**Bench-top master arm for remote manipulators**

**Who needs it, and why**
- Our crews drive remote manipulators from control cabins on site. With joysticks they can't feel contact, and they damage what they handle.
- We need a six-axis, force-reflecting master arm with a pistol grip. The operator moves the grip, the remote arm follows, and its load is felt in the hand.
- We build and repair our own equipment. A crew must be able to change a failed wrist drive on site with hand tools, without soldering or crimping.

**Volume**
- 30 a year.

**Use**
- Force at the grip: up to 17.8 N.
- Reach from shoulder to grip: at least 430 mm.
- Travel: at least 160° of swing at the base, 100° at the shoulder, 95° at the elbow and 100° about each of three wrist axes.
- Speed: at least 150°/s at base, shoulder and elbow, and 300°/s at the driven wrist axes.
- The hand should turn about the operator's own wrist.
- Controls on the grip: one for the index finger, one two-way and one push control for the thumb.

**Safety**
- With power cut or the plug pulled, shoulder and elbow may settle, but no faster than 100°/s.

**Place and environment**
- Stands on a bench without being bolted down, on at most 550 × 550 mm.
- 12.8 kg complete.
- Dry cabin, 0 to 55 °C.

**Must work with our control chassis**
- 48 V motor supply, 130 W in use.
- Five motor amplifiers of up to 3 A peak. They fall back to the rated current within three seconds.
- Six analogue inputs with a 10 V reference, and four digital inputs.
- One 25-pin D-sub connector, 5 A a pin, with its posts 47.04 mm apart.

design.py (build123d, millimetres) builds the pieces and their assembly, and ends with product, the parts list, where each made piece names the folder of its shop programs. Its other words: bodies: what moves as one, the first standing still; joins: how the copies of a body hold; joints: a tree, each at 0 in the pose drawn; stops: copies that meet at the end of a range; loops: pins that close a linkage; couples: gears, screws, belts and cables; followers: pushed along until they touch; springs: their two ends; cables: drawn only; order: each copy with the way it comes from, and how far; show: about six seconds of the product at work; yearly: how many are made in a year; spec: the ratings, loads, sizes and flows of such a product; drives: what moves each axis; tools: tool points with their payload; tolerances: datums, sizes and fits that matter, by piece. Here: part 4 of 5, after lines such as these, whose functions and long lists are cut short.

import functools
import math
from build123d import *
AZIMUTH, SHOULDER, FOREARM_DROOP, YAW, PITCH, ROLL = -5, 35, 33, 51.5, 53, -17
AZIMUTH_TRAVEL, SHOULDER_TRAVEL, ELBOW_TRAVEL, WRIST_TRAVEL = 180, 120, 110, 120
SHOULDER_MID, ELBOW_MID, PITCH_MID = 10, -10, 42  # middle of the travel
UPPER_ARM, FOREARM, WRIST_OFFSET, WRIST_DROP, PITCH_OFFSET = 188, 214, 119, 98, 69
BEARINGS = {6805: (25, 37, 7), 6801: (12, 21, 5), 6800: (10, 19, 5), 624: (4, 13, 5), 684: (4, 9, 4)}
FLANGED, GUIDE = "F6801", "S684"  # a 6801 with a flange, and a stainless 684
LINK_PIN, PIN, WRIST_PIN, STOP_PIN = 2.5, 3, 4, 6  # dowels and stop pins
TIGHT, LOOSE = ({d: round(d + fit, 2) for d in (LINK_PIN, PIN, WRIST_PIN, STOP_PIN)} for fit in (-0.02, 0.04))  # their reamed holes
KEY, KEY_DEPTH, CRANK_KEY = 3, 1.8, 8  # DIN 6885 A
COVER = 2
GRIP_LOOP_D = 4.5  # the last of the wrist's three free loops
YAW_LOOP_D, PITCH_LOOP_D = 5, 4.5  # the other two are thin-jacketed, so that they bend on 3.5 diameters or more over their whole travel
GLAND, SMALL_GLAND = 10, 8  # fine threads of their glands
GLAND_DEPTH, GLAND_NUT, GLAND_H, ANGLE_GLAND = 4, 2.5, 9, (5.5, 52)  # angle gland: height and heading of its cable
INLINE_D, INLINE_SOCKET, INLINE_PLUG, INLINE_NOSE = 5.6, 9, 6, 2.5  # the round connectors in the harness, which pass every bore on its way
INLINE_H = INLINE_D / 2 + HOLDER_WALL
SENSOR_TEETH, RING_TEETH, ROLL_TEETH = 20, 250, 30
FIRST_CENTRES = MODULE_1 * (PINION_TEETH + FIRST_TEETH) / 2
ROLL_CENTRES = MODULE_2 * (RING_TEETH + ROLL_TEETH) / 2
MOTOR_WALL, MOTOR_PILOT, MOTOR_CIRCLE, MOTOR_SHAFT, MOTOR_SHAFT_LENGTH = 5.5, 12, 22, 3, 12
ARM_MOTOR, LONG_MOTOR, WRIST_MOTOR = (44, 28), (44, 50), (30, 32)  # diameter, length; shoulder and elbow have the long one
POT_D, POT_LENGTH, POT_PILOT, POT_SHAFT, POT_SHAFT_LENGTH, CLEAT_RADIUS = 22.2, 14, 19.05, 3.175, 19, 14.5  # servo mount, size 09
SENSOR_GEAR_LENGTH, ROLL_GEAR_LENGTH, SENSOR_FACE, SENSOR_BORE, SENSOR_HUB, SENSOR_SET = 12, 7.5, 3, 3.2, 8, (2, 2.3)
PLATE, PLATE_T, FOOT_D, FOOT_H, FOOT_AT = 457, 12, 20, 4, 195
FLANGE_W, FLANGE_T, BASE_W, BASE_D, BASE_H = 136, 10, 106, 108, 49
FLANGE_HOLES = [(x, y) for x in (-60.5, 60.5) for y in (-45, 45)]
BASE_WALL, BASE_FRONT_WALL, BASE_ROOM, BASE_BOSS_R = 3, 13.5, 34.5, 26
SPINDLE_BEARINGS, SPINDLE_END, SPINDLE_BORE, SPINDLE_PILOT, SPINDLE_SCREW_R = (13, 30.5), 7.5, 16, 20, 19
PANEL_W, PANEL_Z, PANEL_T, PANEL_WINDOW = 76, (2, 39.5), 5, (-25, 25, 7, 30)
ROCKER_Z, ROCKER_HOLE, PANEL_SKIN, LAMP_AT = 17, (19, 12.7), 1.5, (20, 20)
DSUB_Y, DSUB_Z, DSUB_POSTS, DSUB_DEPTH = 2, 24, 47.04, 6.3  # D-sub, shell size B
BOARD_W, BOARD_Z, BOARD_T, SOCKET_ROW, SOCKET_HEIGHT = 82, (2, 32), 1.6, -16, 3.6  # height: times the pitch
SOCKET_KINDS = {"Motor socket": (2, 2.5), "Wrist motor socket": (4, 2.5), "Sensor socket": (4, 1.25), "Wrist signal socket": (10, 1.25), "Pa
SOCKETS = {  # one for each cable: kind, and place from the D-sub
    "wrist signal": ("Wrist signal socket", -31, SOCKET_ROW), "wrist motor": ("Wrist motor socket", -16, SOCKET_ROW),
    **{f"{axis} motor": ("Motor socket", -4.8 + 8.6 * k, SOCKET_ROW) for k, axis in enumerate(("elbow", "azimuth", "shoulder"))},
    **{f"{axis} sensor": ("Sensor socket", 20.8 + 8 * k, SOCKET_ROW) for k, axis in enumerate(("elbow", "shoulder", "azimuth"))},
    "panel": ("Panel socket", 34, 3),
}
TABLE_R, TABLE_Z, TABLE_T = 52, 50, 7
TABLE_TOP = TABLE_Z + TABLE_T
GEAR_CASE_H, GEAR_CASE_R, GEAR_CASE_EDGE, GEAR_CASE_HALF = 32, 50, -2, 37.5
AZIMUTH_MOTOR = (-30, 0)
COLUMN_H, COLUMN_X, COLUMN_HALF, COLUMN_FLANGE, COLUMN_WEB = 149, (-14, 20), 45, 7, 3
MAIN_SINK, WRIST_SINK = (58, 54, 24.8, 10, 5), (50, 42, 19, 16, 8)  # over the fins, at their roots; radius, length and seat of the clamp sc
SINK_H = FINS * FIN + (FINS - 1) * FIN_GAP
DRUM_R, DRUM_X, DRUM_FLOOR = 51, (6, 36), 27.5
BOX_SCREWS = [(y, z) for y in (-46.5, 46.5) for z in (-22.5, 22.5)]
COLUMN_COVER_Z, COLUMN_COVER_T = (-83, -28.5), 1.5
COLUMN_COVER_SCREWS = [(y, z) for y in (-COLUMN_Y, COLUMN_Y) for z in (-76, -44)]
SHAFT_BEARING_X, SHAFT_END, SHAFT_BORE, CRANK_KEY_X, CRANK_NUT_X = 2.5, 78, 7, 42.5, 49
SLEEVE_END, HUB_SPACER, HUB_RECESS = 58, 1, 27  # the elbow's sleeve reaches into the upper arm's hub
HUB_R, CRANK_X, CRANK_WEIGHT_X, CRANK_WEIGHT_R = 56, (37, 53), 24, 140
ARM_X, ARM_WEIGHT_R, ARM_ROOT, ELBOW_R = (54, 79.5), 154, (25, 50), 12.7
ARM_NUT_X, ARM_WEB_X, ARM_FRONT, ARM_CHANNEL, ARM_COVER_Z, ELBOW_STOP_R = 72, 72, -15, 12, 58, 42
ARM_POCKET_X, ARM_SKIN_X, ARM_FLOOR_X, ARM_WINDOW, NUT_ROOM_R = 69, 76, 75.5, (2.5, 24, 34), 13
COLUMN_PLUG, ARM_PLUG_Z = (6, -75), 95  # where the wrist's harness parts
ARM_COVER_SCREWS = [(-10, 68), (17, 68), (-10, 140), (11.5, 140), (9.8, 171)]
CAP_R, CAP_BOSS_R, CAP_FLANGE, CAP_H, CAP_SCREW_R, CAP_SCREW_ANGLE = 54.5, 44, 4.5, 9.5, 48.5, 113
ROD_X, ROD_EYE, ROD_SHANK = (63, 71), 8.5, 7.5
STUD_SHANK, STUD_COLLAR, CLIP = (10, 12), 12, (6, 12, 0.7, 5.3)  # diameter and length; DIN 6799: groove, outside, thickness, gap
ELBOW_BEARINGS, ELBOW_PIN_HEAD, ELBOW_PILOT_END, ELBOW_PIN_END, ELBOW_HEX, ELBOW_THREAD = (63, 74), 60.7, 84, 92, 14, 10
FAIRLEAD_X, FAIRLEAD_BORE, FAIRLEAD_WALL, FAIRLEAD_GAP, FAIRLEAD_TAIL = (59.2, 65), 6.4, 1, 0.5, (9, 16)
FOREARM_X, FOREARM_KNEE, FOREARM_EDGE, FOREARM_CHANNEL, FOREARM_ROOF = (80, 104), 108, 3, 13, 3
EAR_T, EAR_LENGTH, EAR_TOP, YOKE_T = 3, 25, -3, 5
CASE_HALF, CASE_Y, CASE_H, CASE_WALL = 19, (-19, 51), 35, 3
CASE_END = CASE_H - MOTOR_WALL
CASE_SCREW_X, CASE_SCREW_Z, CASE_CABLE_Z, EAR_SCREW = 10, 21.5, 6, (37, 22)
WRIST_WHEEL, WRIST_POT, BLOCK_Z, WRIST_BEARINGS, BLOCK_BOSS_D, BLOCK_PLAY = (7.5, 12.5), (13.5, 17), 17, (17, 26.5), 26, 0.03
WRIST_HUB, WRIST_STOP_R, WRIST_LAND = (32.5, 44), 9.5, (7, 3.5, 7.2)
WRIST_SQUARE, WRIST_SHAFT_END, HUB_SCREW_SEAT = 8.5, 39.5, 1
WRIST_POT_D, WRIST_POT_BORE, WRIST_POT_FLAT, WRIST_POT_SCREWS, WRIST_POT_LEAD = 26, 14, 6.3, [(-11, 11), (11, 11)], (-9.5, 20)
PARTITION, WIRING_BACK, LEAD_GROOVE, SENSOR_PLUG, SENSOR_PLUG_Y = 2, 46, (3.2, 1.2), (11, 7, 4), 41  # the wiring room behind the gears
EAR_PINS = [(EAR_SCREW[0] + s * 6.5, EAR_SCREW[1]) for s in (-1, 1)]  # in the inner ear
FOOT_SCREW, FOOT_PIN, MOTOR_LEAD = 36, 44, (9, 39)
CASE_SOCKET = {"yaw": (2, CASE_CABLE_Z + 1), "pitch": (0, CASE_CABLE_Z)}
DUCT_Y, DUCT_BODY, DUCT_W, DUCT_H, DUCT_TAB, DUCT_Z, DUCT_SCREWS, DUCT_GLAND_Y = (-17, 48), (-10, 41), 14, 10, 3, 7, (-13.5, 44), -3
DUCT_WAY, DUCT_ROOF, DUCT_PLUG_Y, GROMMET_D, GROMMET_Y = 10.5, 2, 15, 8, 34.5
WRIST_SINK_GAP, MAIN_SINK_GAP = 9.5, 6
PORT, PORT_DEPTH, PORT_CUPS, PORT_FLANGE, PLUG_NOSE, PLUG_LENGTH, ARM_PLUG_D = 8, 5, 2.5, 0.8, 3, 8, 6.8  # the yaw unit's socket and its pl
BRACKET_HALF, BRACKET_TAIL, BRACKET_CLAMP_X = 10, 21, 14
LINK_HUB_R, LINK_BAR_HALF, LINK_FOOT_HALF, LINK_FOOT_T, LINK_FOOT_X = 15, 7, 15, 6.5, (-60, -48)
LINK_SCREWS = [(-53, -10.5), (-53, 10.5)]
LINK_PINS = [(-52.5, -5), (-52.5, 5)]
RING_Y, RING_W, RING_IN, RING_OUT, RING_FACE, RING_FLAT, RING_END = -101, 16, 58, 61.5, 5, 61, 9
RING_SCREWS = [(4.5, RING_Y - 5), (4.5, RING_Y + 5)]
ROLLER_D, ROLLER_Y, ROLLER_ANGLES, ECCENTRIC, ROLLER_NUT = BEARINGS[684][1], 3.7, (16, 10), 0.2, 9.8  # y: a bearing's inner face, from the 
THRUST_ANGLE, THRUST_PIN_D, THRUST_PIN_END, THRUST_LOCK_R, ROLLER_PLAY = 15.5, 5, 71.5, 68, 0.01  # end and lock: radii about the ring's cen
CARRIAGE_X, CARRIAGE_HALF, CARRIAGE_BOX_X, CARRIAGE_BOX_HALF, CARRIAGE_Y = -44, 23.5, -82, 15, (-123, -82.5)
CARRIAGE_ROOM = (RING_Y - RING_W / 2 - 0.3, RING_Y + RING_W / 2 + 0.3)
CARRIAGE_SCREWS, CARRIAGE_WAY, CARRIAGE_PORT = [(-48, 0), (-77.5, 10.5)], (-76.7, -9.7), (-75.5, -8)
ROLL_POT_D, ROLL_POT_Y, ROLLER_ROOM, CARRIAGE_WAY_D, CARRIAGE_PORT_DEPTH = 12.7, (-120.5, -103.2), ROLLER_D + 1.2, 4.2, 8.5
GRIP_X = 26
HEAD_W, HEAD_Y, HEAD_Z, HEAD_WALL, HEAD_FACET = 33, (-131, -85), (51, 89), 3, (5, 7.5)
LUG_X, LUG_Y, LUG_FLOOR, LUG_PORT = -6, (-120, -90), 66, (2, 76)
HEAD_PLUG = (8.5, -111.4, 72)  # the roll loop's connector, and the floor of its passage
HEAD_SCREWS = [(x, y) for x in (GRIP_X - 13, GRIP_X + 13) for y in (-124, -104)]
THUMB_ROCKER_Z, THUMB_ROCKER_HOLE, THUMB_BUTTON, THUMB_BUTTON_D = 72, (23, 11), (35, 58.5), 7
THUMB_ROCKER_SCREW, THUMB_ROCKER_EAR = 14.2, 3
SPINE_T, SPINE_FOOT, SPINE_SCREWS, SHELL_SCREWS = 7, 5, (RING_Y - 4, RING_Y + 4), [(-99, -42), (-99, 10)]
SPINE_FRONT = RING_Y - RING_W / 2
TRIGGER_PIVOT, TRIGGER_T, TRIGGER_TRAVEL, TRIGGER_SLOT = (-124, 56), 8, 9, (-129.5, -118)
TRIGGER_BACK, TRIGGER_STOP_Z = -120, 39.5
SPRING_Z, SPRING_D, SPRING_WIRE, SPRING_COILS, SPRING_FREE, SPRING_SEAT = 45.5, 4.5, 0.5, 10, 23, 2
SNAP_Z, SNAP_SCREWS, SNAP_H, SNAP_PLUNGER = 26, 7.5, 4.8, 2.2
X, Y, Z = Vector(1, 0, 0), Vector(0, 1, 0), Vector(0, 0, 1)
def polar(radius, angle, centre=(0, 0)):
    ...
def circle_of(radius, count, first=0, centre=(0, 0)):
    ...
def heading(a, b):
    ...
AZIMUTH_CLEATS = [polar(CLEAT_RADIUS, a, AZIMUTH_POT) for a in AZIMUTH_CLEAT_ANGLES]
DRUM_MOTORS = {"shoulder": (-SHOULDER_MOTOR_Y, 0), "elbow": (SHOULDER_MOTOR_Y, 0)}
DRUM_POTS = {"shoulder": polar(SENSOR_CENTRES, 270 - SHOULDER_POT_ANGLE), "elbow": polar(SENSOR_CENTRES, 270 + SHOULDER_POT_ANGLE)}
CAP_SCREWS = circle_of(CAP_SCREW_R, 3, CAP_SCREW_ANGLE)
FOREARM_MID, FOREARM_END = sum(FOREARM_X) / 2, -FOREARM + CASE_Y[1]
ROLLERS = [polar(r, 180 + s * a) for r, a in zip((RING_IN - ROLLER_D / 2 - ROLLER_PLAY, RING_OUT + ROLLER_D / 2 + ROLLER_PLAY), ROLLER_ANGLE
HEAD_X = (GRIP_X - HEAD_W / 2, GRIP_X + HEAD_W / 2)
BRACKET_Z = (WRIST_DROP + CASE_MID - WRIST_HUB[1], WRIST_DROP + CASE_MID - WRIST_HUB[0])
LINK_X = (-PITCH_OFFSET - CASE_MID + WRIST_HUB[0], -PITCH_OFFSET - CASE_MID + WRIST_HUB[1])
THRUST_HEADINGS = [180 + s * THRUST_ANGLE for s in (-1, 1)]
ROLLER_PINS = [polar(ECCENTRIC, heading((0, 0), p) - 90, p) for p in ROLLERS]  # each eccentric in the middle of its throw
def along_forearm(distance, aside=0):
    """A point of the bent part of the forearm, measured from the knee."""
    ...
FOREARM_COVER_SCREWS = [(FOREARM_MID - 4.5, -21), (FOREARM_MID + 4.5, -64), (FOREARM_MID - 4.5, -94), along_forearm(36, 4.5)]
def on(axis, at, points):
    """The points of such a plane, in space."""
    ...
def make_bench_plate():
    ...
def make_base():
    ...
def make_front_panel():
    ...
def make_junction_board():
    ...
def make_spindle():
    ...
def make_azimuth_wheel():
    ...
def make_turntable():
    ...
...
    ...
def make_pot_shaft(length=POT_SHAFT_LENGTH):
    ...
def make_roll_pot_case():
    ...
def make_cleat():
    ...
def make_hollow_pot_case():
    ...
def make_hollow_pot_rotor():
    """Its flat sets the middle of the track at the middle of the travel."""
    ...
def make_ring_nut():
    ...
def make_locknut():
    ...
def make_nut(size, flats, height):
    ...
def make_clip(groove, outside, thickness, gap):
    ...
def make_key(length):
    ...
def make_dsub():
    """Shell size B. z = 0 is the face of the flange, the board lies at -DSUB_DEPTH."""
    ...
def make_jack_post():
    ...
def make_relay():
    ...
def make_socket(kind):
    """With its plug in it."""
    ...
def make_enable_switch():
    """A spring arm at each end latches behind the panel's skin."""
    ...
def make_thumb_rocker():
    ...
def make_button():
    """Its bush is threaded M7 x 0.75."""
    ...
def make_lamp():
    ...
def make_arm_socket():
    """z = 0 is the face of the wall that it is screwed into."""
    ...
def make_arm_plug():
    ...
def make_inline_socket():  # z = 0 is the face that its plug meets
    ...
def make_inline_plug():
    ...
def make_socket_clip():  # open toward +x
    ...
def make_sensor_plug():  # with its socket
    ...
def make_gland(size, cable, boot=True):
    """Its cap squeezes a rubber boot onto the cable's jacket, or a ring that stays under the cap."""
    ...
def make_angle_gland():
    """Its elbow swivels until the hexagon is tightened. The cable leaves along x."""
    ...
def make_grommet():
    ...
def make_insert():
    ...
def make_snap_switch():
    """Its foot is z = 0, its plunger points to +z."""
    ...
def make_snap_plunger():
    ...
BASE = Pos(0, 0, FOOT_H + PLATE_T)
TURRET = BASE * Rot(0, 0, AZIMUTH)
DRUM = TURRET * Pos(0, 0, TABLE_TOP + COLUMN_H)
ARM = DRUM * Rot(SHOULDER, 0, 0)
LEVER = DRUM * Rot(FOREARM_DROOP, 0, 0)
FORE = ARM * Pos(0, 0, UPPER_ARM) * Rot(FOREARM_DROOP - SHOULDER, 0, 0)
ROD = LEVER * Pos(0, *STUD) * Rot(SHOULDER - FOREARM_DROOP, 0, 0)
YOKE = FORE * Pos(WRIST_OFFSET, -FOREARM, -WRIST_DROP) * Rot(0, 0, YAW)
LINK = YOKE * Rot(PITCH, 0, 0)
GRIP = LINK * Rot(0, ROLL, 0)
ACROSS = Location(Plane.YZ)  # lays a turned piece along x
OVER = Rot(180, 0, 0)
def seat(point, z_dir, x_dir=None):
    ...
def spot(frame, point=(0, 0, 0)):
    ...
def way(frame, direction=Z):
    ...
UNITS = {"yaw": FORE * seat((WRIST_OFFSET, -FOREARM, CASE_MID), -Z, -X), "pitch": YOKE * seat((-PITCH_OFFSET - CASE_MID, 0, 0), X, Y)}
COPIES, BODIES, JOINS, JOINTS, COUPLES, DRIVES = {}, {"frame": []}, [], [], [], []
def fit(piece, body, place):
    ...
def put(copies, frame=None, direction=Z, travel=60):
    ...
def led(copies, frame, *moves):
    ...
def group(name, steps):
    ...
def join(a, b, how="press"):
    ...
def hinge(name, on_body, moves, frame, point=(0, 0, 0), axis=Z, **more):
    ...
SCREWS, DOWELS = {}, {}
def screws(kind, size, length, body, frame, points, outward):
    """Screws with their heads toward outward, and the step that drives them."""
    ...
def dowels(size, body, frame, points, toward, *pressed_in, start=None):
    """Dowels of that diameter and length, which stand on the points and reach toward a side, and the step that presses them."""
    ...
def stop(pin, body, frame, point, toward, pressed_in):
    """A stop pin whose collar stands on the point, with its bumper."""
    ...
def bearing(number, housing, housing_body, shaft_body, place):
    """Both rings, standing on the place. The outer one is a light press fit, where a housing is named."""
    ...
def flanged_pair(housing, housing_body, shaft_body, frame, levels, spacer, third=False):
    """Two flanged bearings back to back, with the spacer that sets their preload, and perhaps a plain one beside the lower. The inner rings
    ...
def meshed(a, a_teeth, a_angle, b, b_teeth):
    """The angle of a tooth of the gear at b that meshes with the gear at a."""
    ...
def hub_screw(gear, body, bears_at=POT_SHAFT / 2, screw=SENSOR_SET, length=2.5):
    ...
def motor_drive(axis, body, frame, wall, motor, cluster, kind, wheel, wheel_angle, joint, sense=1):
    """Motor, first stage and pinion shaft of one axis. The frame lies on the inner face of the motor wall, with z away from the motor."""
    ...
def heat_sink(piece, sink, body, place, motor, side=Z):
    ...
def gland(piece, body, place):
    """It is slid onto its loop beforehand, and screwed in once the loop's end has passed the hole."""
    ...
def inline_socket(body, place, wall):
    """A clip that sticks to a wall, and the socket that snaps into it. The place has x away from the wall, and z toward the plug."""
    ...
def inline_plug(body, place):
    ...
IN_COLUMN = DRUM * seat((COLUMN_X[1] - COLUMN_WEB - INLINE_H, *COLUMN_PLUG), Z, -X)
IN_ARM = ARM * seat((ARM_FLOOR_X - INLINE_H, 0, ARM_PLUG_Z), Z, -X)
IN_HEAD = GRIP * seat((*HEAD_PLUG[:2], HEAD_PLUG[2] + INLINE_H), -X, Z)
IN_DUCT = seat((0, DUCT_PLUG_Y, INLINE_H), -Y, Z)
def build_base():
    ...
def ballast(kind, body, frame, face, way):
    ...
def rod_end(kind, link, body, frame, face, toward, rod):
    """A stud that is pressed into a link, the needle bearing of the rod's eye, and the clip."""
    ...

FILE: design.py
def build_arms():
    crank, arm, rod, forearm = fit("Elbow crank", "crank", LEVER), fit("Upper arm", "upper arm", ARM), fit("Elbow rod", "rod", ROD * Pos(ROD_X[0], 0, 0) * ACROSS), fit("Forearm", "forearm", FORE)
    crank_stud, crank_needles, crank_clip = rod_end("crank", crank, "crank", LEVER, CRANK_X[1], X, rod)
    fore_stud, fore_needles, fore_clip = rod_end("forearm", forearm, "forearm", FORE, FOREARM_X[0], -X, rod)
    elbow, pin = ARM * Pos(0, 0, UPPER_ARM) * ACROSS, fit("Elbow pin", "forearm", FORE * ACROSS)
    # the ring nut clamps the crank, which its key clocks; the arm nut clamps the upper arm on its square, and the elbow pin the forearm
    return [put(fit("Crank spacer", "crank", LEVER * Pos(DRUM_FLOOR + 7, 0, 0) * ACROSS), DRUM, X), led(fit("Crank key", "crank", LEVER * ACROSS * Pos(12.5 - KEY_DEPTH, 0, CRANK_KEY_X)), LEVER, Y * 2.5, X * 50),
            group("crank", [put(crank), *ballast("crank", "crank", LEVER, CRANK_WEIGHT_X, Y), *stop(STOP_PIN, "crank", LEVER, (CRANK_X[1], ELBOW_STOP_R, 0), X, crank), crank_stud]),
            put("@crank", DRUM, X), put(fit("Ring nut", "crank", LEVER * Pos(CRANK_NUT_X, 0, 0) * ACROSS), DRUM, X, 35),
            group("rod", [put(rod), crank_needles, fore_needles]), put("@rod", DRUM, X, 30), crank_clip,
            put(fit("Hub spacer", "upper arm", ARM * Pos(SLEEVE_END, 0, 0) * ACROSS), DRUM, X, 35),
            group("upper arm", [put(arm), *ballast("arm", "upper arm", ARM, ARM_X[0], -Z), *flanged_pair(arm, "upper arm", "forearm", elbow, ELBOW_BEARINGS, "Hub spacer", third=True)]),
            put("@upper arm", DRUM, X), put(fit("Arm nut", "upper arm", ARM * Pos(ARM_NUT_X, 0, 0) * ACROSS), DRUM, X, 20),
            put(fit("Hub spacer", "forearm", elbow * Pos(0, 0, ELBOW_BEARINGS[1] + 5)), DRUM, X, 15),
            group("forearm", [put(forearm), fore_stud]), put("@forearm", DRUM, X), put(pin, DRUM, -X), fore_clip, put(fit("Fairlead", "upper arm", elbow), DRUM, -X, 20),
            inline_plug("turret", IN_COLUMN), *inline_socket("upper arm", IN_ARM, arm)]  # the shoulder's cable goes through the shaft with its socket first


def close_arms():
    """The forearm's cable has come from the yaw unit with its plug first. All five covers have stayed off for the harness."""
    return [inline_plug("upper arm", IN_ARM),
            put(fit("Motor cover", "turret", DRUM), DRUM, -X), screws("cap", 3, 30, "turret", DRUM, on("x", BOX_SCREW_SEAT, BOX_SCREWS), -X),
            put(fit("Column cover", "turret", DRUM * Pos(COLUMN_X[0] - COLUMN_COVER_T, 0, 0) * ACROSS), DRUM, -X),
            screws("button", 3, 6, "turret", DRUM, on("x", COLUMN_X[0] - COLUMN_COVER_T, COLUMN_COVER_SCREWS), -X),
            put(fit("Upper arm cover", "upper arm", ARM * Pos(ARM_X[0], 0, 0) * ACROSS), ARM, -X, 20), screws("sunk", 2.5, 8, "upper arm", ARM, on("x", ARM_X[0], ARM_COVER_SCREWS), -X),
            put(fit("Forearm cover", "forearm", FORE * Pos(0, 0, -ELBOW_R)), FORE, -Z, 20), screws("sunk", 2.5, 8, "forearm", FORE, on("z", -ELBOW_R, FOREARM_COVER_SCREWS), -Z),
            put(fit("Shoulder cap", "upper arm", ARM * Pos(ARM_X[1], 0, 0) * ACROSS), DRUM, X, 20), screws("button", 3, 10, "upper arm", ARM, on("x", ARM_X[1] + CAP_FLANGE, CAP_SCREWS), X)]


def duct_of(axis):
    return UNITS[axis] * seat((DUCT_SIDE[axis] * CASE_HALF, 0, DUCT_Z), DUCT_SIDE[axis] * X, -DUCT_SIDE[axis] * Z)


def port_of(axis):
    return seat(on("y", CASE_Y[1], [CASE_SOCKET[axis]])[0], Y)


DUCT_PORT = Pos(0, DUCT_GLAND_Y, DUCT_H)


def close_duct(axis, body):
    """The loop to the next link is passed through the duct and plugged in; then the duct is screwed down over the connector."""
    place, piece = duct_of(axis), {"yaw": "Low gland", "pitch": "Gland"}[axis]
    return [inline_plug(body, place * IN_DUCT), group(f"{axis} duct", [put(fit("Cable duct", body, place)), gland(piece, body, place * DUCT_PORT)]), put(f"@{axis} duct", place, Z, 15),
            screws("button", 3, 6, body, place, [(0, y, DUCT_TAB) for y in DUCT_SCREWS], Z)]


def build_wrist_unit(axis, body, output, angle):
    """One of the two like actuators; angle is its output's, from the middle of the travel. It is wired on the bench, and unplugs as a whole.
    The potentiometer is plugged in just before the case goes on, and the lead's slack is drawn out through the grommet as it does."""
    frame, turned_to = UNITS[axis], UNITS[axis] * Rot(0, 0, angle)
    case, block, shaft = fit(f"{axis.capitalize()} case", body, frame), fit("Wrist block", body, frame), fit("Wrist shaft", output, turned_to)
    drive = motor_drive(axis, body, frame, case, (0, 0), (0, FIRST_CENTRES), "wrist", shaft, angle, axis, way(frame) == way(YOKE, X) or -1)
    far = bearing(684, block, body, f"{axis} cluster", frame * Pos(0, FIRST_CENTRES, BLOCK_Z))
    pot = [fit("Wrist potentiometer", body, frame), fit("Wrist potentiometer rotor", output, turned_to * Pos(0, 0, WRIST_POT[0]))]
    plug, grommet = fit("Sensor plug", body, frame * Pos(0, SENSOR_PLUG_Y, BLOCK_Z) * OVER), fit("Grommet", body, duct_of(axis) * Pos(0, GROMMET_Y, 0))
    join(far[1], drive["shaft"]), join(pot[1], shaft), join(grommet, case, "glue"), join(plug, block, "glue")
    port = frame * port_of(axis)
    supply = [put(fit(piece, body, port), port, Z, 15) for piece in ("Arm socket", "Arm plug")] if axis == "yaw" else [gland("Low gland", body, port)]
    steps = [put(block), *flanged_pair(block, body, output, frame, WRIST_BEARINGS, "Wrist spacer"), put(far, frame, -Z), put(pot, frame, -Z),
             screws("sunk", 2, 8, body, frame, on("z", WRIST_POT[0], WRIST_POT_SCREWS), -Z), put(plug, frame, -Z, 15),
             group(f"{axis} shaft", [put(shaft), *stop(WRIST_PIN, output, turned_to, (0, -WRIST_STOP_R, WRIST_WHEEL[0]), -Z, shaft)]), put(f"@{axis} shaft", frame, -Z), *drive["cluster"],
             group(f"{axis} case", [put(case), put(grommet, duct_of(axis), Z, 10), *drive["steps"], *supply, *inline_socket(body, duct_of(axis) * IN_DUCT, case)]),
             put(f"@{axis} case", frame, -Z),
             screws("sunk", 3, 8, body, frame, on("y", CASE_Y[0], CASE_SCREWS), -Y), screws("sunk", 3, 8, body, frame, on("y", CASE_Y[1], CASE_SCREWS), Y),
             *heat_sink("Wrist heat sink", WRIST_SINK, body, frame * Pos(0, 0, -MOTOR_WALL - WRIST_SINK_GAP - SINK_H), drive["case"], -Z)]
    if axis == "pitch":
        steps.append(dowels((PIN, 10), body, frame, [(0, FOOT_PIN, CASE_END - 7)], Z, block))
    return steps


PITCH_PORT, HEAD_PORT = seat(on("y", CARRIAGE_Y[1], [CARRIAGE_PORT])[0], Y), seat(on("y", LUG_Y[0], [LUG_PORT])[0], -Y)
ROLL_PORT = seat(on("y", CARRIAGE_Y[0], [CARRIAGE_WAY])[0], -Y, outward(ANGLE_GLAND[1]))
SNAP = GRIP * seat((GRIP_X, SPINE_FRONT, SNAP_Z), -Y)
SPRING_ENDS = [(GRIP_X, SPINE_FRONT + SPRING_SEAT, SPRING_Z), (GRIP_X, TRIGGER_BACK - SPRING_SEAT, SPRING_Z)]


def thrust_rollers(side):
    """Two bearings that roll on one edge of the ring, on eccentric pins that point to its centre. Returns their steps, and those of the set screws.
    Each is pressed on its bush at the bench and laid into its pocket; the pin slides into the bush, and shuts it in."""
    steps, locks = [], []
    for way in THRUST_HEADINGS:
        origin = thrust_pin_at(way, side, 0)
        place = LINK * seat(origin, outward(way), Y * origin.Y - origin)
        nose = place * Pos(ECCENTRIC, 0, THRUST_SEAT[0])
        rings = bearing(GUIDE, None, "pitch link", "pitch link", nose)  # the outer ring turns
        bush, pin = fit("Thrust bush", "pitch link", nose), fit("Thrust pin", "pitch link", place)
        join(rings[1], bush)
        roller = f"thrust roller {len(COPIES['Thrust bush'])}"
        steps += [group(roller, [put(bush), put(rings, place, Z, 12)]), put(f"@{roller}", LINK, -side * Y, 35), put(pin, place, Z, 25)]
        locks.append(thrust_pin_at(way, side, THRUST_LOCK_R) + side * Y * (THRUST_LOCK + 3))
    return steps, screws("set", 3, 3, "pitch link", LINK, locks, side * Y)


def guide_rollers():
    """Four eccentric pins, each with a bearing at either edge of the ring. Returns the steps before the ring, after it, and after the cover."""
    before, after, nuts = [], [], []
    for k, (centre, at) in enumerate(zip(ROLLERS, ROLLER_PINS), 1):
        place = LINK * seat((at[0], RING_Y, at[1]), -Y, (centre[0] - at[0], 0, centre[1] - at[1]))
        pin = fit("Roller pin", "pitch link", place)
        back, front = (bearing(GUIDE, None, "pitch link", "pitch link", place * Pos(ECCENTRIC, 0, z)) for z in (-ROLLER_Y - BEARINGS[684][2], ROLLER_Y))  # the outer rings turn
        join(back[1], pin), join(front[1], pin)
        before += [group(f"roller {k}", [put(pin), put(back, place, -Z, 15)]), put(f"@roller {k}", place, Z, 40)]
        after.append(put(front, place, Z, 25))
        nuts.append(fit("Roller nut", "pitch link", place * Pos(0, 0, ROLLER_SEATS[1][1] + ROLLER_NUT)))
    return before, after, put(nuts, LINK, -Y, 15)


def ring_stop(ring, side):
    """A dowel through the grip and an end of the ring: outside it locates the grip, inside it carries a bumper."""
    inward = -side * Z
    pin = dowels((WRIST_PIN, 12), "grip", GRIP, [(0, RING_Y, side * (RING_IN + 7))], inward, ring, start=-inward)
    bumper = fit("Bumper", "grip", GRIP * seat((0, RING_Y, side * (RING_IN - 1.3)), inward))
    join(bumper, pin["put"][0], "glue")
    return [pin, put(bumper, GRIP, inward, 12)]


def build_grip():
    """It is built and wired whole on the bench. The trigger switch's wires go up into the head before the shells go on."""
    head, frame, trigger, pin = fit("Switch head", "grip", GRIP), fit("Grip frame", "grip", GRIP), fit("Trigger", "trigger", GRIP), fit("Trigger pin", "grip", GRIP * seat((HEAD_X[1], *TRIGGER_PIVOT), X))
    left, right = fit("Left grip shell", "grip", GRIP), fit("Right grip shell", "grip", GRIP)
    inserts = [fit("Insert", "grip", GRIP * seat(p, -X)) for p in on("x", GRIP_X + SPINE_T / 2, SHELL_SCREWS)]
    thumb = GRIP * seat((GRIP_X, HEAD_Y[1], THUMB_ROCKER_Z), Y)
    rocker, button = fit("Thumb rocker", "grip", thumb), fit("Thumb button", "grip", GRIP * seat(on("y", HEAD_Y[1], [THUMB_BUTTON])[0], Y))
    join(pin, head)
    for insert in inserts:
        join(insert, right)  # knurled and set hot
    return [put(head), put(trigger, GRIP, -Z, 30), put(pin, GRIP, X, 40),
            group("frame", [put(frame), put([fit("Trigger switch", "grip", SNAP), fit("Trigger switch plunger", "plunger", SNAP)], GRIP, -Y, 20),
                            screws("cap", 2, 6, "grip", SNAP, [(0, s * SNAP_SCREWS, 2) for s in (-1, 1)], Z), put(fit("Trigger spring", "grip", GRIP * seat(SPRING_ENDS[0], -Y)), GRIP, -Y, 30)]),
            put("@frame", GRIP, Y, 45), screws("cap", 3, 8, "grip", GRIP, [(GRIP_X, y, HEAD_FLOOR) for y in SPINE_SCREWS], Z),
            group("right shell", [put(right), put(inserts, GRIP, -X, 20)]), put("@right shell", GRIP, X, 30), put(left, GRIP, -X, 50),
            screws("cap", 3, 20, "grip", GRIP, on("x", SHELL_SCREW_SEAT, SHELL_SCREWS), -X), put([rocker, button], GRIP, Y, 25),
            screws("cap", 2, 8, "grip", thumb, [(s * THUMB_ROCKER_SCREW, 0, THUMB_ROCKER_EAR) for s in (-1, 1)], Z), *inline_socket("grip", IN_HEAD, head)]


def build_hand():
    """Carriage, ring, grip and the link that carries them."""
    carriage, cover, ring = fit("Carriage", "pitch link", LINK), fit("Carriage cover", "pitch link", LINK), fit("Roll ring", "grip", GRIP * seat((0, RING_Y, 0), -Y))
    (before_ring, after_ring, roller_nuts), (back_rollers, back_locks), (front_rollers, front_locks) = guide_rollers(), thrust_rollers(1), thrust_rollers(-1)
    mount, centre = LINK * seat((-ROLL_CENTRES, ROLL_POT_Y[1], 0), Y), (-ROLL_CENTRES, 0)
    pot = [fit("Roll potentiometer", "pitch link", mount), fit("Roll potentiometer shaft", "roll sensor", mount)]
    gear = fit("Roll sensor gear", "roll sensor", mount * Pos(0, 0, RING_Y - ROLL_POT_Y[1] - SENSOR_FACE / 2 + ROLL_GEAR_LENGTH) * Rot(0, 0, meshed((0, 0), RING_TEETH, ROLL, centre, ROLL_TEETH)) * OVER)
    hinge("roll sensor", "pitch link", "roll sensor", mount)
    COUPLES.append({"follows": "roll sensor", "drive": "roll", "ratio": -RING_TEETH / ROLL_TEETH, "between": [gear, ring]})
    # all eccentrics are set and locked once the cover is tight
    return [put(carriage), *back_rollers, back_locks, gland("Gland", "pitch link", LINK * PITCH_PORT), *before_ring, put(ring, LINK, -Y, 40), *after_ring,
            group("roll sensor", [put(cover), *front_rollers, front_locks, put(pot, LINK, Y, 30), put(gear, LINK, Y, 15), hub_screw(gear, "roll sensor"),
                                  screws("set", 3, 5, "pitch link", LINK, [(-ROLL_CENTRES - ROLL_POT_D / 2 - 4.99, CARRIAGE_ROOM[0] - 5, 0)], -X)]),
            put("@roll sensor", LINK, -Y, 30), screws("cap", 3, 16, "pitch link", LINK, on("y", CARRIAGE_SCREW_SEAT, CARRIAGE_SCREWS), -Y), roller_nuts,
            gland("Angle gland", "pitch link", LINK * ROLL_PORT), dowels((LINK_PIN, 6), "pitch link", LINK, on("y", CARRIAGE_Y[1] - 2.5, LINK_PINS), Y, carriage),
            put(fit("Pitch link", "pitch link", LINK), LINK, Y, 30), screws("cap", 3, 12, "pitch link", LINK, on("y", CARRIAGE_Y[1] + LINK_FOOT_T, LINK_SCREWS), Y),
            group("grip", build_grip()), put("@grip", GRIP, X, 50), *ring_stop(ring, 1), *ring_stop(ring, -1),
            screws("cap", 3, 8, "grip", GRIP, on("z", LUG_FLOOR, RING_SCREWS), Z), screws("sunk", 3, 8, "grip", GRIP, on("z", -RING_FLAT - SPINE_FOOT, RING_SCREWS), -Z),
            inline_plug("grip", IN_HEAD), gland("Small gland", "grip", GRIP * HEAD_PORT),
            put(fit("Head lid", "grip", GRIP * Pos(0, 0, HEAD_Z[1])), GRIP, Z, 15), screws("sunk", 2.5, 8, "grip", GRIP, on("z", HEAD_Z[1] + COVER, HEAD_SCREWS), Z)]


def travel(middle, total, pose):
    return [middle - total / 2 - pose, middle + total / 2 - pose]


hinge("azimuth", "frame", "turret", TURRET, (0, 0, TABLE_Z), range=travel(0, AZIMUTH_TRAVEL, AZIMUTH))
hinge("shoulder", "turret", "upper arm", DRUM, (ARM_X[0], 0, 0), X, range=travel(SHOULDER_MID, SHOULDER_TRAVEL, SHOULDER))
hinge("elbow", "upper arm", "forearm", FORE, (ARM_X[1], 0, 0), X, range=travel(ELBOW_MID, ELBOW_TRAVEL, FOREARM_DROOP - SHOULDER))
hinge("yaw", "forearm", "yaw bracket", YOKE, (0, 0, BRACKET_Z[1]), range=travel(0, WRIST_TRAVEL, YAW))
hinge("pitch", "yaw bracket", "pitch link", LINK, (LINK_X[0], 0, 0), X, range=travel(PITCH_MID, WRIST_TRAVEL, PITCH))
hinge("roll", "pitch link", "grip", GRIP, (0, RING_Y, 0), Y, range=travel(0, WRIST_TRAVEL, ROLL), holds_by="hand")  # read, but not driven
hinge("crank", "turret", "crank", DRUM, (DRUM_X[1], 0, 0), X)
hinge("rod", "crank", "rod", ROD, (sum(ROD_X) / 2, 0, 0), X)
hinge("trigger", "grip", "trigger", GRIP, (GRIP_X, *TRIGGER_PIVOT), X, range=[0, TRIGGER_TRAVEL])
JOINTS.append({"name": "plunger", "type": "slide", "on": "grip", "moves": "plunger", "at": spot(SNAP), "axis": way(SNAP), "range": [-1.5, 0]})

ORDER = [
    put(fit("Bench plate", "frame", Pos(0, 0, FOOT_H))),
    put([fit("Foot", "frame", Pos(x, y, FOOT_H)) for x in (-FOOT_AT, FOOT_AT) for y in (-FOOT_AT, FOOT_AT)], BASE, -Z, 10),
    group("base", build_base()), put("@base", BASE, Z, 30), screws("button", 5, 16, "frame", BASE, on("z", FLANGE_T, FLANGE_HOLES), Z),
    *build_arms(),
    group("yaw unit", build_wrist_unit("yaw", "forearm", "yaw bracket", -YAW)), put("@yaw unit", FORE, -Y),
    dowels((PIN, 8), "forearm", UNITS["yaw"], on("x", CASE_IN[0] + 0.3, EAR_PINS), X, "Forearm-1"),  # their ends stand out, to be pulled by
    *(screws("button", 4, 12, "forearm", UNITS["yaw"], [(s * (CASE_HALF + 0.05 + EAR_T), *EAR_SCREW)], s * X) for s in (-1, 1)),
    *close_arms(),
    group("pitch unit", [*build_wrist_unit("pitch", "yaw bracket", "pitch link", PITCH - PITCH_MID), put(fit("Yaw bracket", "yaw bracket", YOKE), YOKE, X, 30),
                         screws("cap", 5, 16, "yaw bracket", YOKE, [(BRACKET_SEAT_X, 0, FOOT_SCREW)], X)]),
    put(fit("Hub spacer", "yaw bracket", UNITS["yaw"] * Pos(0, 0, WRIST_BEARINGS[1] + 5)), YOKE, -Z, 20), led("@pitch unit", YOKE, -Z * 14, -Y * 120),
    screws("button", 5, 12, "yaw bracket", YOKE, [(0, 0, BRACKET_Z[0] + HUB_SCREW_SEAT)], -Z),
    screws("cap", 3, 16, "yaw bracket", YOKE, [(BRACKET_CLAMP_X, 3 - BRACKET_HALF, sum(BRACKET_Z) / 2)], -Y), *close_duct("yaw", "forearm"),
    put(fit("Hub spacer", "pitch link", UNITS["pitch"] * Pos(0, 0, WRIST_BEARINGS[1] + 5)), YOKE, X, 20),
    group("hand", build_hand()), led("@hand", LINK, X * 14, X * 150),
    screws("button", 5, 12, "pitch link", LINK, [(LINK_X[1], 0, 0)], X), *close_duct("pitch", "yaw bracket"),
]
for foot in BODIES["frame"][1:5]:
    join(foot, "Bench plate-1", "glue")
join("Yaw bracket-1", "Wrist shaft-1", "clamp")
next(drive for drive in DRIVES if drive["joint"] == "elbow")["with"] = "shoulder"  # its motor sits in the turret, and works through crank and rod


# ---------------------------------------------------------------- cables
BEND = 3.05  # radius, times the diameter
# Wires are insulated with PTFE: 22 AWG is 1.3 across, 26 AWG 0.9, 32 AWG 0.55.
MOTOR_LEAD_D, SENSOR_LEAD_D = 2.6, 2  # a pair of 22 AWG; three of 32 AWG in screen and jacket
MOTOR_BUNDLE_D, SIGNAL_BUNDLE_D = 2.4, 2.8  # twelve of 32 AWG in a wrap, three to each motor lead; nine of 32 AWG in screen and jacket
FLAT_PAIR, RIBBON, WIRE_D = 0.9, 0.6, 1.2  # thickness of a flat pair of 26 AWG, and of a ribbon of 32 AWG; one wire of 24 AWG


def route(radius, *legs):
    """Points and directions along the corners of the legs, (body, frame, corner, ...), each rounded to the radius."""
    corners = [(body, Vector(spot(frame, p))) for body, frame, *points in legs for p in points]
    runs = [(b - a).normalized() for (_, a), (_, b) in zip(corners, corners[1:])]
    through = [(*corners[0], runs[0])]
    for (body, corner), u, v in zip(corners[1:], runs, runs[1:]):
        turn = math.radians(u.get_angle(v))
        start, inward, steps = corner - u * radius * math.tan(turn / 2), (v - u * u.dot(v)) / max(math.sin(turn), 1e-6), math.ceil(turn / 0.42 - 0.02)
        for a in [turn * k / max(steps, 1) for k in range(steps + 1)]:
            through.append((body, start + (u * math.sin(a) + inward * (1 - math.cos(a))) * radius, u * math.cos(a) + inward * math.sin(a)))
    return [[body, spot(Location(), point), way(Location(), direction)] for body, point, direction in through + [(*corners[-1], runs[-1])]]


def cable(d, *stretches, finish="black rubber"):
    return {"d": d, "finish": finish, "through": [point for stretch in stretches for point in stretch]}


def lead(d, *legs, finish="black rubber"):
    return cable(d, route(BEND * d, *legs), finish=finish)


def top_of(socket, aside=0):
    kind, x, y = SOCKETS[socket]
    return Vector(BASE_W / 2 - BASE_WALL - DSUB_DEPTH - BOARD_T - SOCKET_HEIGHT * SOCKET_KINDS[kind][1], DSUB_Y - x + aside, DSUB_Z + y)

def off_the_board(socket, aside=0, straight=6):
    return top_of(socket, aside), top_of(socket, aside) - X * straight


def up_the_spindle(socket, row, y):
    """From a socket of the board, under the locknut and up the bore, in two rows of four. The bore's length takes the twist."""
    x, z = 1.6 * row, 3 + 1.4 * row
    return ("frame", BASE, *off_the_board(socket), (17, y, z), (x, y, z), (x, y, SPINDLE_BEARINGS[0] + 6)), ("turret", TURRET, (x, y, TABLE_TOP - 4))


def up_the_column(socket, row, y, x_top, y_top):
    """On past the azimuth motor, and over to the back of the motor plate."""
    return (*up_the_spindle(socket, row, y), ("turret", TURRET, (1.6 * row, y, TABLE_TOP + 14), (7 + 2 * row, 2 * y, TABLE_TOP + 36)),
            ("turret", DRUM, (7 + 2 * row, 2 * y, -88), (x_top, y_top, -54)))


def to_the_wrist(socket, y, side, d, finish):
    """One of two bundles, which share their connectors: from the board to the column, from there through the shoulder into the upper arm, and on through the elbow to the yaw unit."""
    s = side * (MOTOR_BUNDLE_D + SIGNAL_BUNDLE_D + 0.1 - d) / 2
    x, under_cap, under_cover, lift, (plug_x, plug_z) = -8.5 - s, ARM_X[1] + CAP_H - 3.7, ARM_X[0] + COVER + 1.5, UPPER_ARM + 1.3, ARM_PLUG_AT
    on_web, (column_y, column_z), window = COLUMN_X[1] - COLUMN_WEB - INLINE_H - s, COLUMN_PLUG, (ARM_FLOOR_X - 9, s, sum(ARM_WINDOW[1:]) / 2)
    return [lead(d, *up_the_spindle(socket, 1, y), ("turret", TURRET, (1.6, y, TABLE_TOP + 14), (9, 2 * y, TABLE_TOP + 36)),
                 ("turret", IN_COLUMN, (0, s, -INLINE_SOCKET - 8), (0, s, -INLINE_SOCKET)), finish=finish),
            lead(d, ("turret", DRUM, (on_web, column_y, column_z + INLINE_PLUG), (on_web, column_y, -59 - s), (x, 0, -59 - s), (x, 0, s), (SHAFT_BEARING_X + 2, 0, s)),
                 ("upper arm", ARM, (SHAFT_END - 8, s, 0), (under_cap, s, 0), (under_cap, s, window[2]), window, (window[0], s, ARM_COVER_Z)),
                 ("upper arm", IN_ARM, (0, -s, -INLINE_SOCKET - 8), (0, -s, -INLINE_SOCKET)), finish=finish),
            lead(d, ("upper arm", IN_ARM, (0, -s, INLINE_PLUG), (0, -s, INLINE_PLUG + 20)),
                 ("upper arm", ARM, (under_cover, s, UPPER_ARM - 22), (under_cover, s, lift), (FAIRLEAD_X[1] + 3, s, lift)),
                 ("forearm", FORE, (ELBOW_BEARINGS[1] + 2, *polar(s, 45)), (ELBOW_PILOT_END, 0, s), (FOREARM_MID + 4.8, 0, s), (FOREARM_MID + 3.3, -48, s), (FOREARM_MID - 3, -64, s), (FOREARM_MID + 3, -94, s), (*along_forearm(4), s),
                  (*along_forearm(36, -2.5), plug_z + s), (plug_x, FOREARM_END + 13, plug_z + s), (plug_x, FOREARM_END + PLUG_LENGTH, plug_z + s)), finish=finish)]


def inside_unit(axis, body):
    """In a wrist actuator's wiring room: from the socket or gland in its back to its motor, to its potentiometer's plug, and on to the connector under its duct."""
    frame, (x, z), side, over, duct = UNITS[axis], CASE_SOCKET[axis], DUCT_SIDE[axis], -MOTOR_WALL - 4.5, duct_of(axis)
    back, y, level, end = CASE_Y[1] - (PORT_DEPTH + PORT_CUPS if axis == "yaw" else GLAND_DEPTH), SENSOR_PLUG_Y - 1.5, BLOCK_Z - SENSOR_PLUG[2] / 2, SENSOR_PLUG[0] / 2
    start = lambda dx, dz: [(x + dx, back, z + dz), (x + dx, y, z + dz)]
    pair = lambda d, dz, finish: [
        lead(d, (body, frame, *start(0, dz), (side * 9, y, DUCT_Z + dz), (side * 14, GROMMET_Y, DUCT_Z + dz)),
             (body, duct, (-side * dz, GROMMET_Y, INLINE_H), (-side * dz, DUCT_PLUG_Y + INLINE_SOCKET, INLINE_H)), finish=finish),
        lead(d, (body, duct, (dz, DUCT_PLUG_Y - INLINE_PLUG, INLINE_H), (dz, DUCT_GLAND_Y + 3, 2.5), (dz, DUCT_GLAND_Y, 2.5), (dz, DUCT_GLAND_Y, DUCT_H - GLAND_DEPTH)), finish=finish)]
    return [lead(FLAT_PAIR, (body, frame, *start(1.5, -1.5)[:1], (x + 1.5, MOTOR_LEAD[1], z - 1.5), (*MOTOR_LEAD, z - 2.5), (*MOTOR_LEAD, over), (*polar(WRIST_MOTOR[0] / 2, heading((0, 0), MOTOR_LEAD)), over))),
            lead(RIBBON, (body, frame, *start(1, 2), (end + 5, y, z + 3), (end + 5, SENSOR_PLUG_Y, level), (end, SENSOR_PLUG_Y, level)), finish="grey plastic"),
            lead(RIBBON, (body, frame, (-end, SENSOR_PLUG_Y, level), (WRIST_POT_LEAD[0], SENSOR_PLUG_Y, level), *((WRIST_POT_LEAD[0], along, BLOCK_Z + 0.6) for along in (SENSOR_PLUG_Y - 4, WRIST_POT_LEAD[1] + 4)),
                          (*WRIST_POT_LEAD, BLOCK_Z - 0.6)), finish="grey plastic"),
            *pair(RIBBON, 0.8, "grey plastic"), *(pair(FLAT_PAIR, -0.4, "black rubber") if axis == "yaw" else [])]


def out_of(port, corner):
    """From the inner end of a gland, straight to the first corner of its loop."""
    return (port * Pos(0, 0, -GLAND_DEPTH)).position, (port * Pos(0, 0, corner)).position


# Between their glands the loops are 140, 165 and 170 long, which reaches both ends of each travel.
# The yaw loop bends tightest with yaw centred, on 17.6, and the pitch loop with the grip fully raised, on 16.8.
YAW_LOOP = route(23, ("forearm", duct_of("yaw"), *out_of(DUCT_PORT, 22)),
                 ("yaw bracket", YOKE, (-73, 42, 125), (-91, 8, 95)), ("yaw bracket", UNITS["pitch"], *out_of(port_of("pitch"), 12)[::-1]))
PITCH_LOOP = route(16, ("yaw bracket", duct_of("pitch"), *out_of(DUCT_PORT, 18)),
                   ("yaw bracket", YOKE, (-75, -66, 19), (-71, -83, 0), (-68, -84, -36), (-97, -19, -27)),  # slack, to reach the end of the travel
                   ("pitch link", LINK, *out_of(PITCH_PORT, 15)[::-1]))
ROLL_LOOP = route(BEND * GRIP_LOOP_D, ("pitch link", LINK * ROLL_PORT, (0, 0, ANGLE_GLAND[0]), (25, 0, ANGLE_GLAND[0])),
                  ("grip", GRIP, (-40, -138, 43), (34, -140, 49), (34, -141, 79),  # its slack curls in front of the head
                   *out_of(HEAD_PORT, 24)[::-1]))
ROCKER_BACK, PAIR = HEAD_Y[1] - 13, ("red plastic", "black plastic")
BUTTON_LUGS = [polar(2, angle, THUMB_BUTTON) for angle in (175, 110)]


def into_carriage(aside):
    """From the carriage's gland, down the way beside the gear's room."""
    (x, z), inside = CARRIAGE_WAY, CARRIAGE_Y[1] - GLAND_DEPTH
    return [(CARRIAGE_PORT[0] + aside, inside, CARRIAGE_PORT[1]), (x + aside, inside - 4, z), (x + aside, CARRIAGE_ROOM[0] - 4, z)]


# The controller and its stop button are in a chassis of their own; all lines end at the 25-pin connector, 5 A a pin.
# Rails: 48 V motor supply, from five current amplifiers in the chassis, fused there at 10 A, 130 W in use and about 300 W in the hot windings at peak; the stop button and the enable switch cut it.
#        With a winding at 100 C, peak current at full speed takes 31.5 V + 10.5 V of back EMF in the azimuth's motor, 12.6 V + 10.5 V in a long one,
#        and 31.5 V + 8.6 V in a wrist motor; leads and amplifier drop 3 V.
#        The relay's resting contacts short the shoulder and elbow motors until the enable line is live.
#        Each amplifier counts its motor's heat (I squared t), and folds back from the peak to the rated current within three seconds.
#        10 V reference from the chassis, 50 mA, filtered on the junction board: 12 mA for six potentiometers, 5 mA for the lamp, 13 mA for the relay.
# Azimuth, shoulder, elbow motor: amplifiers 1 to 3, 1 A rated and 3 A peak, each a pair of 22 AWG from a socket of its own (3 A a way) up the spindle.
# Yaw and pitch motor: amplifiers 4 and 5, 0.75 A rated and 2 A peak, in the wrist's motor bundle; the pitch motor's pair goes on through the yaw loop.
# Azimuth, shoulder, elbow potentiometer: analogue inputs 1 to 3, each a screened lead from a socket of its own (reference, wiper, return, screen).
# Yaw, pitch, roll potentiometer: analogue inputs 4 to 6; trigger, thumb rocker and thumb button: digital inputs 1 to 4; all in the wrist's signal bundle.
# The wrist's two bundles are three ready-made cables, which part in the column, in the upper arm and at the yaw unit. No contact is crimped or pinned in the arm.
# Their connectors use 22 of 28 ways, and hold by the grip of their contacts. Each motor lead takes three ways, 0.67 A each at the peak; its three wires share
# one crimp at the board, and are spliced to one of 26 AWG at the motor.
# The loops have fourteen, eight and five wires and a screen, and a gland grips each end. The yaw loop is wired into the pitch unit, and plugs in under the yaw unit's duct.
# The pitch loop plugs in under the pitch unit's duct; three of its wires end at the roll potentiometer, and five run on as the roll loop, which plugs in under the head's lid.
# Enable switch and lamp: leads from the panel socket. The connector's shell and its ground pins bond the arm to the chassis.
CABLES = [
    lead(MOTOR_LEAD_D, *up_the_spindle("azimuth motor", -1, 1.5),
         ("turret", TURRET, (-1.6, 1.5, TABLE_TOP + 12), (1, 1.5, TABLE_TOP + 22), (1, 1.5, TABLE_TOP + GEAR_CASE_H + 3), (AZIMUTH_MOTOR[0] + ARM_MOTOR[0] / 2 - 0.1, 1.5, TABLE_TOP + GEAR_CASE_H + 3))),
    lead(SENSOR_LEAD_D, *up_the_spindle("azimuth sensor", 1, -4.5), ("turret", TURRET, (1.6, -4.5, TABLE_TOP + 9), (6, AZIMUTH_CLEATS[1][1], TABLE_TOP + 9), (-13, AZIMUTH_CLEATS[1][1], TABLE_TOP + 9)), finish="grey plastic"),
    *(lead(MOTOR_LEAD_D, *up_the_column(f"{axis} motor", row, y, -9, DRUM_MOTORS[axis][0]), ("turret", DRUM, (-9, DRUM_MOTORS[axis][0], -ARM_MOTOR[0] / 2)))
      for axis, row, y in (("shoulder", 1, -1.5), ("elbow", -1, 4.5))),
    *(lead(SENSOR_LEAD_D, *up_the_column(f"{axis} sensor", -1, y, -9, DRUM_POTS[axis][0]), ("turret", DRUM, (-9, DRUM_POTS[axis][0], DRUM_POTS[axis][1] - POT_D / 2)), finish="grey plastic")
      for axis, y in (("shoulder", -4.5), ("elbow", -1.5))),
    *to_the_wrist("wrist motor", 1.5, 1, MOTOR_BUNDLE_D, "black rubber"),
    *to_the_wrist("wrist signal", 4.5, -1, SIGNAL_BUNDLE_D, "grey plastic"),
    *inside_unit("yaw", "forearm"),
    *inside_unit("pitch", "yaw bracket"),
    cable(YAW_LOOP_D, YAW_LOOP),
    cable(PITCH_LOOP_D, PITCH_LOOP),
    cable(GRIP_LOOP_D, ROLL_LOOP),
    lead(RIBBON, ("pitch link", LINK, *into_carriage(0.6)[:2], *on("y", CARRIAGE_ROOM[0] - 6, [(CARRIAGE_WAY[0] + 0.6, CARRIAGE_WAY[1]), polar(ROLL_POT_D / 2, 238, (-ROLL_CENTRES, 0))])), finish="grey plastic"),
    lead(RIBBON, ("pitch link", LINK, *into_carriage(-0.6)), ("pitch link", LINK * ROLL_PORT, (-0.5, 0, -GLAND_DEPTH), (-2.3, 0, ANGLE_GLAND[0]), (0, 0, ANGLE_GLAND[0])), finish="grey plastic"),
    lead(RIBBON, ("grip", GRIP, *on("y", LUG_Y[0] + GLAND_DEPTH, [LUG_PORT]), (-1, HEAD_PLUG[1] - 4, LUG_PORT[1])), ("grip", IN_HEAD, (0, 0, INLINE_PLUG + 3.5), (0, 0, INLINE_PLUG)), finish="grey plastic"),
    lead(RIBBON, ("grip", IN_HEAD, (0, 0, -INLINE_SOCKET), (0, 0, -INLINE_SOCKET - 3)), ("grip", GRIP, (GRIP_X - 1.5, ROCKER_BACK, LUG_PORT[1])), finish="grey plastic"),
    *(lead(WIRE_D, ("grip", GRIP, (GRIP_X + 1.4 * k, ROCKER_BACK, THUMB_ROCKER_Z - 3), (GRIP_X + 1.4 * k, ROCKER_BACK - 7, THUMB_ROCKER_Z - 3),
                    *on("y", ROCKER_BACK - 7, [BUTTON_LUGS[k]]), *on("y", HEAD_Y[1] - 12, [BUTTON_LUGS[k]])), finish=colour) for k, colour in enumerate(PAIR)),
    *(lead(WIRE_D, ("grip", GRIP, (GRIP_X + 3, ROCKER_BACK, THUMB_ROCKER_Z + 2 + s), (HEAD_WAY[0], HEAD_WAY[1] - s, THUMB_ROCKER_Z + 2 + s),
                    (HEAD_WAY[0], HEAD_WAY[1] - s, SNAP_Z + 2 * s), (GRIP_X + 3, SPINE_FRONT - 2 - s, SNAP_Z + 2 * s)), finish=colour) for s, colour in zip((-0.7, 0.7), PAIR)),
    *(lead(WIRE_D, ("frame", BASE, *off_the_board("panel", aside, 8), *((x, PANEL_T - BASE_D / 2 + 11.5, ROCKER_Z + z) for x in (15, ROCKER_HOLE[0] / 2 - 0.1))), finish=colour)
      for aside, z, colour in zip((3, 1), (-4, 4), PAIR)),
    *(lead(WIRE_D, ("frame", BASE, *off_the_board("panel", aside, 4), *on("y", -39.5, [leg]), *on("y", PANEL_T + 1 - BASE_D / 2, [leg])), finish=colour)
      for aside, leg, colour in zip((-1, -3), circle_of(1.25, 2, 180, LAMP_AT), PAIR)),
]


def placed(piece, shape):
    return [place * shape for place in COPIES[piece]]


def placed_screws(piece):
    return placed(piece, make_screw(*SCREWS[piece]))


if __name__ == "__main__":
    assembly = Compound(children=[
        *placed("Bench plate", make_bench_plate()),  # Bench plate
        *placed("Foot", make_foot()),  # Foot
        *placed("Base", make_base()),  # Base
        *placed("Azimuth wheel", make_azimuth_wheel()),  # Azimuth wheel
        *placed("Bearing 6805 outer", make_bearing_ring(6805, "outer")),  # Bearing 6805 outer
        *placed("Bearing 6805 inner", make_bearing_ring(6805, "inner")),  # Bearing 6805 inner
        *placed("Junction board", make_junction_board()),  # Junction board
        *placed("Connector", make_dsub()),  # Connector
        *placed("Motor socket", make_socket("Motor socket")),  # Motor socket
        *placed("Wrist motor socket", make_socket("Wrist motor socket")),  # Wrist motor socket
        *placed("Sensor socket", make_socket("Sensor socket")),  # Sensor socket
        *placed("Wrist signal socket", make_socket("Wrist signal socket")),  # Wrist signal socket
        *placed("Panel socket", make_socket("Panel socket")),  # Panel socket
        *placed("Relay", make_relay()),  # Relay
        *placed("Front panel", make_front_panel()),  # Front panel
        *placed("Enable switch", make_enable_switch()),  # Enable switch
        *placed("Lamp", make_lamp()),  # Lamp
        *placed("Spindle spacer", make_spacer("Spindle spacer")),  # Spindle spacer
        *placed("Preload spacer", make_preload_spacer()),  # Preload spacer
        *placed("Jack post", make_jack_post()),  # Jack post
        *placed("Turntable", make_turntable()),  # Turntable
        *placed("Azimuth gear case", make_azimuth_gear_case()),  # Azimuth gear case
        *placed("Column", make_column()),  # Column
        *placed("Motor pinion", make_motor_pinion()),  # Motor pinion
        *placed("First wheel", make_first_wheel()),  # First wheel
        *placed("Azimuth pinion shaft", make_pinion_shaft("azimuth")),  # Azimuth pinion shaft
        *placed("Bearing 684 outer", make_bearing_ring(684, "outer")),  # Bearing 684 outer
        *placed("Bearing 684 inner", make_bearing_ring(684, "inner")),  # Bearing 684 inner
        *placed("Bearing 624 outer", make_bearing_ring(624, "outer")),  # Bearing 624 outer
        *placed("Bearing 624 inner", make_bearing_ring(624, "inner")),  # Bearing 624 inner
        *placed("Potentiometer", make_pot_case()),  # Potentiometer
        *placed("Potentiometer shaft", make_pot_shaft()),  # Potentiometer shaft
        *placed("Sensor gear", make_sensor_gear()),  # Sensor gear
        *placed("Servo cleat", make_cleat()),  # Servo cleat
        *placed("Dowel 3x10", make_dowel(*DOWELS["Dowel 3x10"])),  # Dowel 3x10
        *placed("Large stop pin", make_turned(stop_pin_profile(STOP_PIN))),  # Large stop pin
        *placed("Large bumper", make_bumper(STOP_PIN)),  # Large bumper
        *placed("Azimuth heat sink", make_azimuth_heat_sink()),  # Azimuth heat sink
        *placed("Motor plate", make_motor_plate()),  # Motor plate
        *placed("Elbow sleeve", make_elbow_sleeve()),  # Elbow sleeve
        *placed("Shoulder shaft", make_shoulder_shaft()),  # Shoulder shaft
        *placed("Bearing 6801 outer", make_bearing_ring(6801, "outer")),  # Bearing 6801 outer
        *placed("Bearing 6801 inner", make_bearing_ring(6801, "inner")),  # Bearing 6801 inner
        *placed("Arm motor", make_motor_case(ARM_MOTOR)),  # Arm motor
        *placed("Arm motor rotor", make_motor_rotor(ARM_MOTOR)),  # Arm motor rotor
        *placed("Long motor", make_motor_case(LONG_MOTOR)),  # Long motor
        *placed("Long motor rotor", make_motor_rotor(LONG_MOTOR)),  # Long motor rotor
        *placed("Shoulder pinion shaft", make_pinion_shaft("shoulder")),  # Shoulder pinion shaft
        *placed("Elbow pinion shaft", make_pinion_shaft("elbow")),  # Elbow pinion shaft
        *placed("Dowel 3x12", make_dowel(*DOWELS["Dowel 3x12"])),  # Dowel 3x12
        *placed("Wave spring", make_wave_spring()),  # Wave spring
        *placed("Shaft spacer", make_spacer("Shaft spacer")),  # Shaft spacer
        *placed("Motor cover", make_motor_cover()),  # Motor cover
        *placed("Column cover", make_column_cover()),  # Column cover
        *placed("Spindle", make_spindle()),  # Spindle
        *placed("Spindle locknut", make_locknut()),  # Spindle locknut
        *placed("Elbow crank", make_elbow_crank()),  # Elbow crank
        *placed("Upper arm", make_upper_arm()),  # Upper arm
        *placed("Elbow rod", make_elbow_rod()),  # Elbow rod
        *placed("Forearm", make_forearm()),  # Forearm
        *placed("Crank stud", make_rod_stud("crank")),  # Crank stud
        *placed("E-clip", make_clip(*CLIP)),  # E-clip
        *placed("Needle bearing", make_needle_bearing()),  # Needle bearing
        *placed("Forearm stud", make_rod_stud("forearm")),  # Forearm stud
        *placed("Bearing 6800 outer", make_bearing_ring(6800, "outer")),  # Bearing 6800 outer
        *placed("Bearing 6800 inner", make_bearing_ring(6800, "inner")),  # Bearing 6800 inner
        *placed("Ring nut", make_ring_nut()),  # Ring nut
        *placed("Crank spacer", make_spacer("Crank spacer")),  # Crank spacer
        *placed("Crank key", make_key(CRANK_KEY)),  # Crank key
        *placed("Crank ballast", make_ballast("crank")),  # Crank ballast
        *placed("Arm ballast", make_ballast("arm")),  # Arm ballast
        *placed("Arm nut", make_nut(10, 16, 5)),  # Arm nut
        *placed("Elbow pin", make_elbow_pin()),  # Elbow pin
        *placed("Fairlead", make_fairlead()),  # Fairlead
        *placed("Socket clip", make_socket_clip()),  # Socket clip
        *placed("Inline socket", make_inline_socket()),  # Inline socket
        *placed("Inline plug", make_inline_plug()),  # Inline plug
        *placed("Upper arm cover", make_upper_arm_cover()),  # Upper arm cover
        *placed("Forearm cover", make_forearm_cover()),  # Forearm cover
        *placed("Shoulder cap", make_shoulder_cap()),  # Shoulder cap
        *placed("Yaw case", make_wrist_case("yaw")),  # Yaw case
        *placed("Wrist block", make_wrist_block()),  # Wrist block
        *placed("Wrist shaft", make_wrist_shaft()),  # Wrist shaft
        *placed("Wrist motor", make_motor_case(WRIST_MOTOR)),  # Wrist motor
        *placed("Wrist motor rotor", make_motor_rotor(WRIST_MOTOR)),  # Wrist motor rotor
        *placed("Wrist pinion shaft", make_pinion_shaft("wrist")),  # Wrist pinion shaft
        *placed("Bearing F6801 outer", make_bearing_ring(FLANGED, "outer")),  # Bearing F6801 outer
        *placed("Bearing F6801 inner", make_bearing_ring(FLANGED, "inner")),  # Bearing F6801 inner
        *placed("Wrist potentiometer", make_hollow_pot_case()),  # Wrist potentiometer
        *placed("Wrist potentiometer rotor", make_hollow_pot_rotor()),  # Wrist potentiometer rotor
        *placed("Cable duct", make_cable_duct()),  # Cable duct
        *placed("Grommet", make_grommet()),  # Grommet
        *placed("Sensor plug", make_sensor_plug()),  # Sensor plug
        *placed("Arm socket", make_arm_socket()),  # Arm socket
        *placed("Arm plug", make_arm_plug()),  # Arm plug
        *placed("Gland", make_gland(GLAND, PITCH_LOOP_D)),  # Gland
        *placed("Low gland", make_gland(GLAND, YAW_LOOP_D, boot=False)),  # Low gland
        *placed("Small gland", make_gland(SMALL_GLAND, GRIP_LOOP_D)),  # Small gland
        *placed("Angle gland", make_angle_gland()),  # Angle gland
        *placed("Wrist spacer", make_spacer("Wrist spacer")),  # Wrist spacer
        *placed("Stop pin", make_turned(stop_pin_profile(WRIST_PIN))),  # Stop pin
        *placed("Bumper", make_bumper(WRIST_PIN)),  # Bumper
        *placed("Wrist heat sink", make_wrist_heat_sink()),  # Wrist heat sink
        *placed("Pitch case", make_wrist_case("pitch")),  # Pitch case
        *placed("Yaw bracket", make_yaw_bracket()),  # Yaw bracket
        *placed("Hub spacer", make_spacer("Hub spacer")),  # Hub spacer
        *placed("Carriage", make_carriage()),  # Carriage
        *placed("Carriage cover", make_carriage_cover()),  # Carriage cover
        *placed("Roll ring", make_roll_ring()),  # Roll ring
        *placed("Roller pin", make_roller_pin()),  # Roller pin
        *placed("Thrust pin", make_thrust_pin()),  # Thrust pin
        *placed("Thrust bush", make_thrust_bush()),  # Thrust bush
        *placed("Roller nut", make_nut(3, 5.5, 2.4)),  # Roller nut
        *placed("Bearing S684 outer", make_bearing_ring(GUIDE, "outer")),  # Bearing S684 outer
        *placed("Bearing S684 inner", make_bearing_ring(GUIDE, "inner")),  # Bearing S684 inner
        *placed("Roll potentiometer", make_roll_pot_case()),  # Roll potentiometer
        *placed("Roll potentiometer shaft", make_pot_shaft(8.2)),  # Roll potentiometer shaft
        *placed("Roll sensor gear", make_roll_sensor_gear()),  # Roll sensor gear
        *placed("Switch head", make_switch_head()),  # Switch head
        *placed("Grip frame", make_grip_frame()),  # Grip frame
        *placed("Trigger", make_trigger()),  # Trigger
        *placed("Trigger pin", make_trigger_pin()),  # Trigger pin
        *placed("Left grip shell", make_grip_shell(-1)),  # Left grip shell
        *placed("Right grip shell", make_grip_shell(1)),  # Right grip shell
        *placed("Insert", make_insert()),  # Insert
        *placed("Thumb rocker", make_thumb_rocker()),  # Thumb rocker
        *placed("Thumb button", make_button()),  # Thumb button
        *placed("Dowel 4x12", make_dowel(*DOWELS["Dowel 4x12"])),  # Dowel 4x12
        *placed("Dowel 3x8", make_dowel(*DOWELS["Dowel 3x8"])),  # Dowel 3x8
        *placed("Dowel 2.5x6", make_dowel(*DOWELS["Dowel 2.5x6"])),  # Dowel 2.5x6
        *placed("Pitch link", make_pitch_link()),  # Pitch link
        *placed("Trigger switch", make_snap_switch()),  # Trigger switch
        *placed("Trigger switch plunger", make_snap_plunger()),  # Trigger switch plunger
        *placed("Trigger spring", make_trigger_spring()),  # Trigger spring
        *placed("Head lid", make_head_lid()),  # Head lid
        *placed_screws("Button screw M3x6"),  # Button screw M3x6
        *placed_screws("Button screw M3x10"),  # Button screw M3x10
        *placed_screws("Button screw M4x12"),  # Button screw M4x12
        *placed_screws("Button screw M5x12"),  # Button screw M5x12
        *placed_screws("Button screw M5x16"),  # Button screw M5x16
        *placed_screws("Cap screw M2x6"),  # Cap screw M2x6
        *placed_screws("Cap screw M2x8"),  # Cap screw M2x8
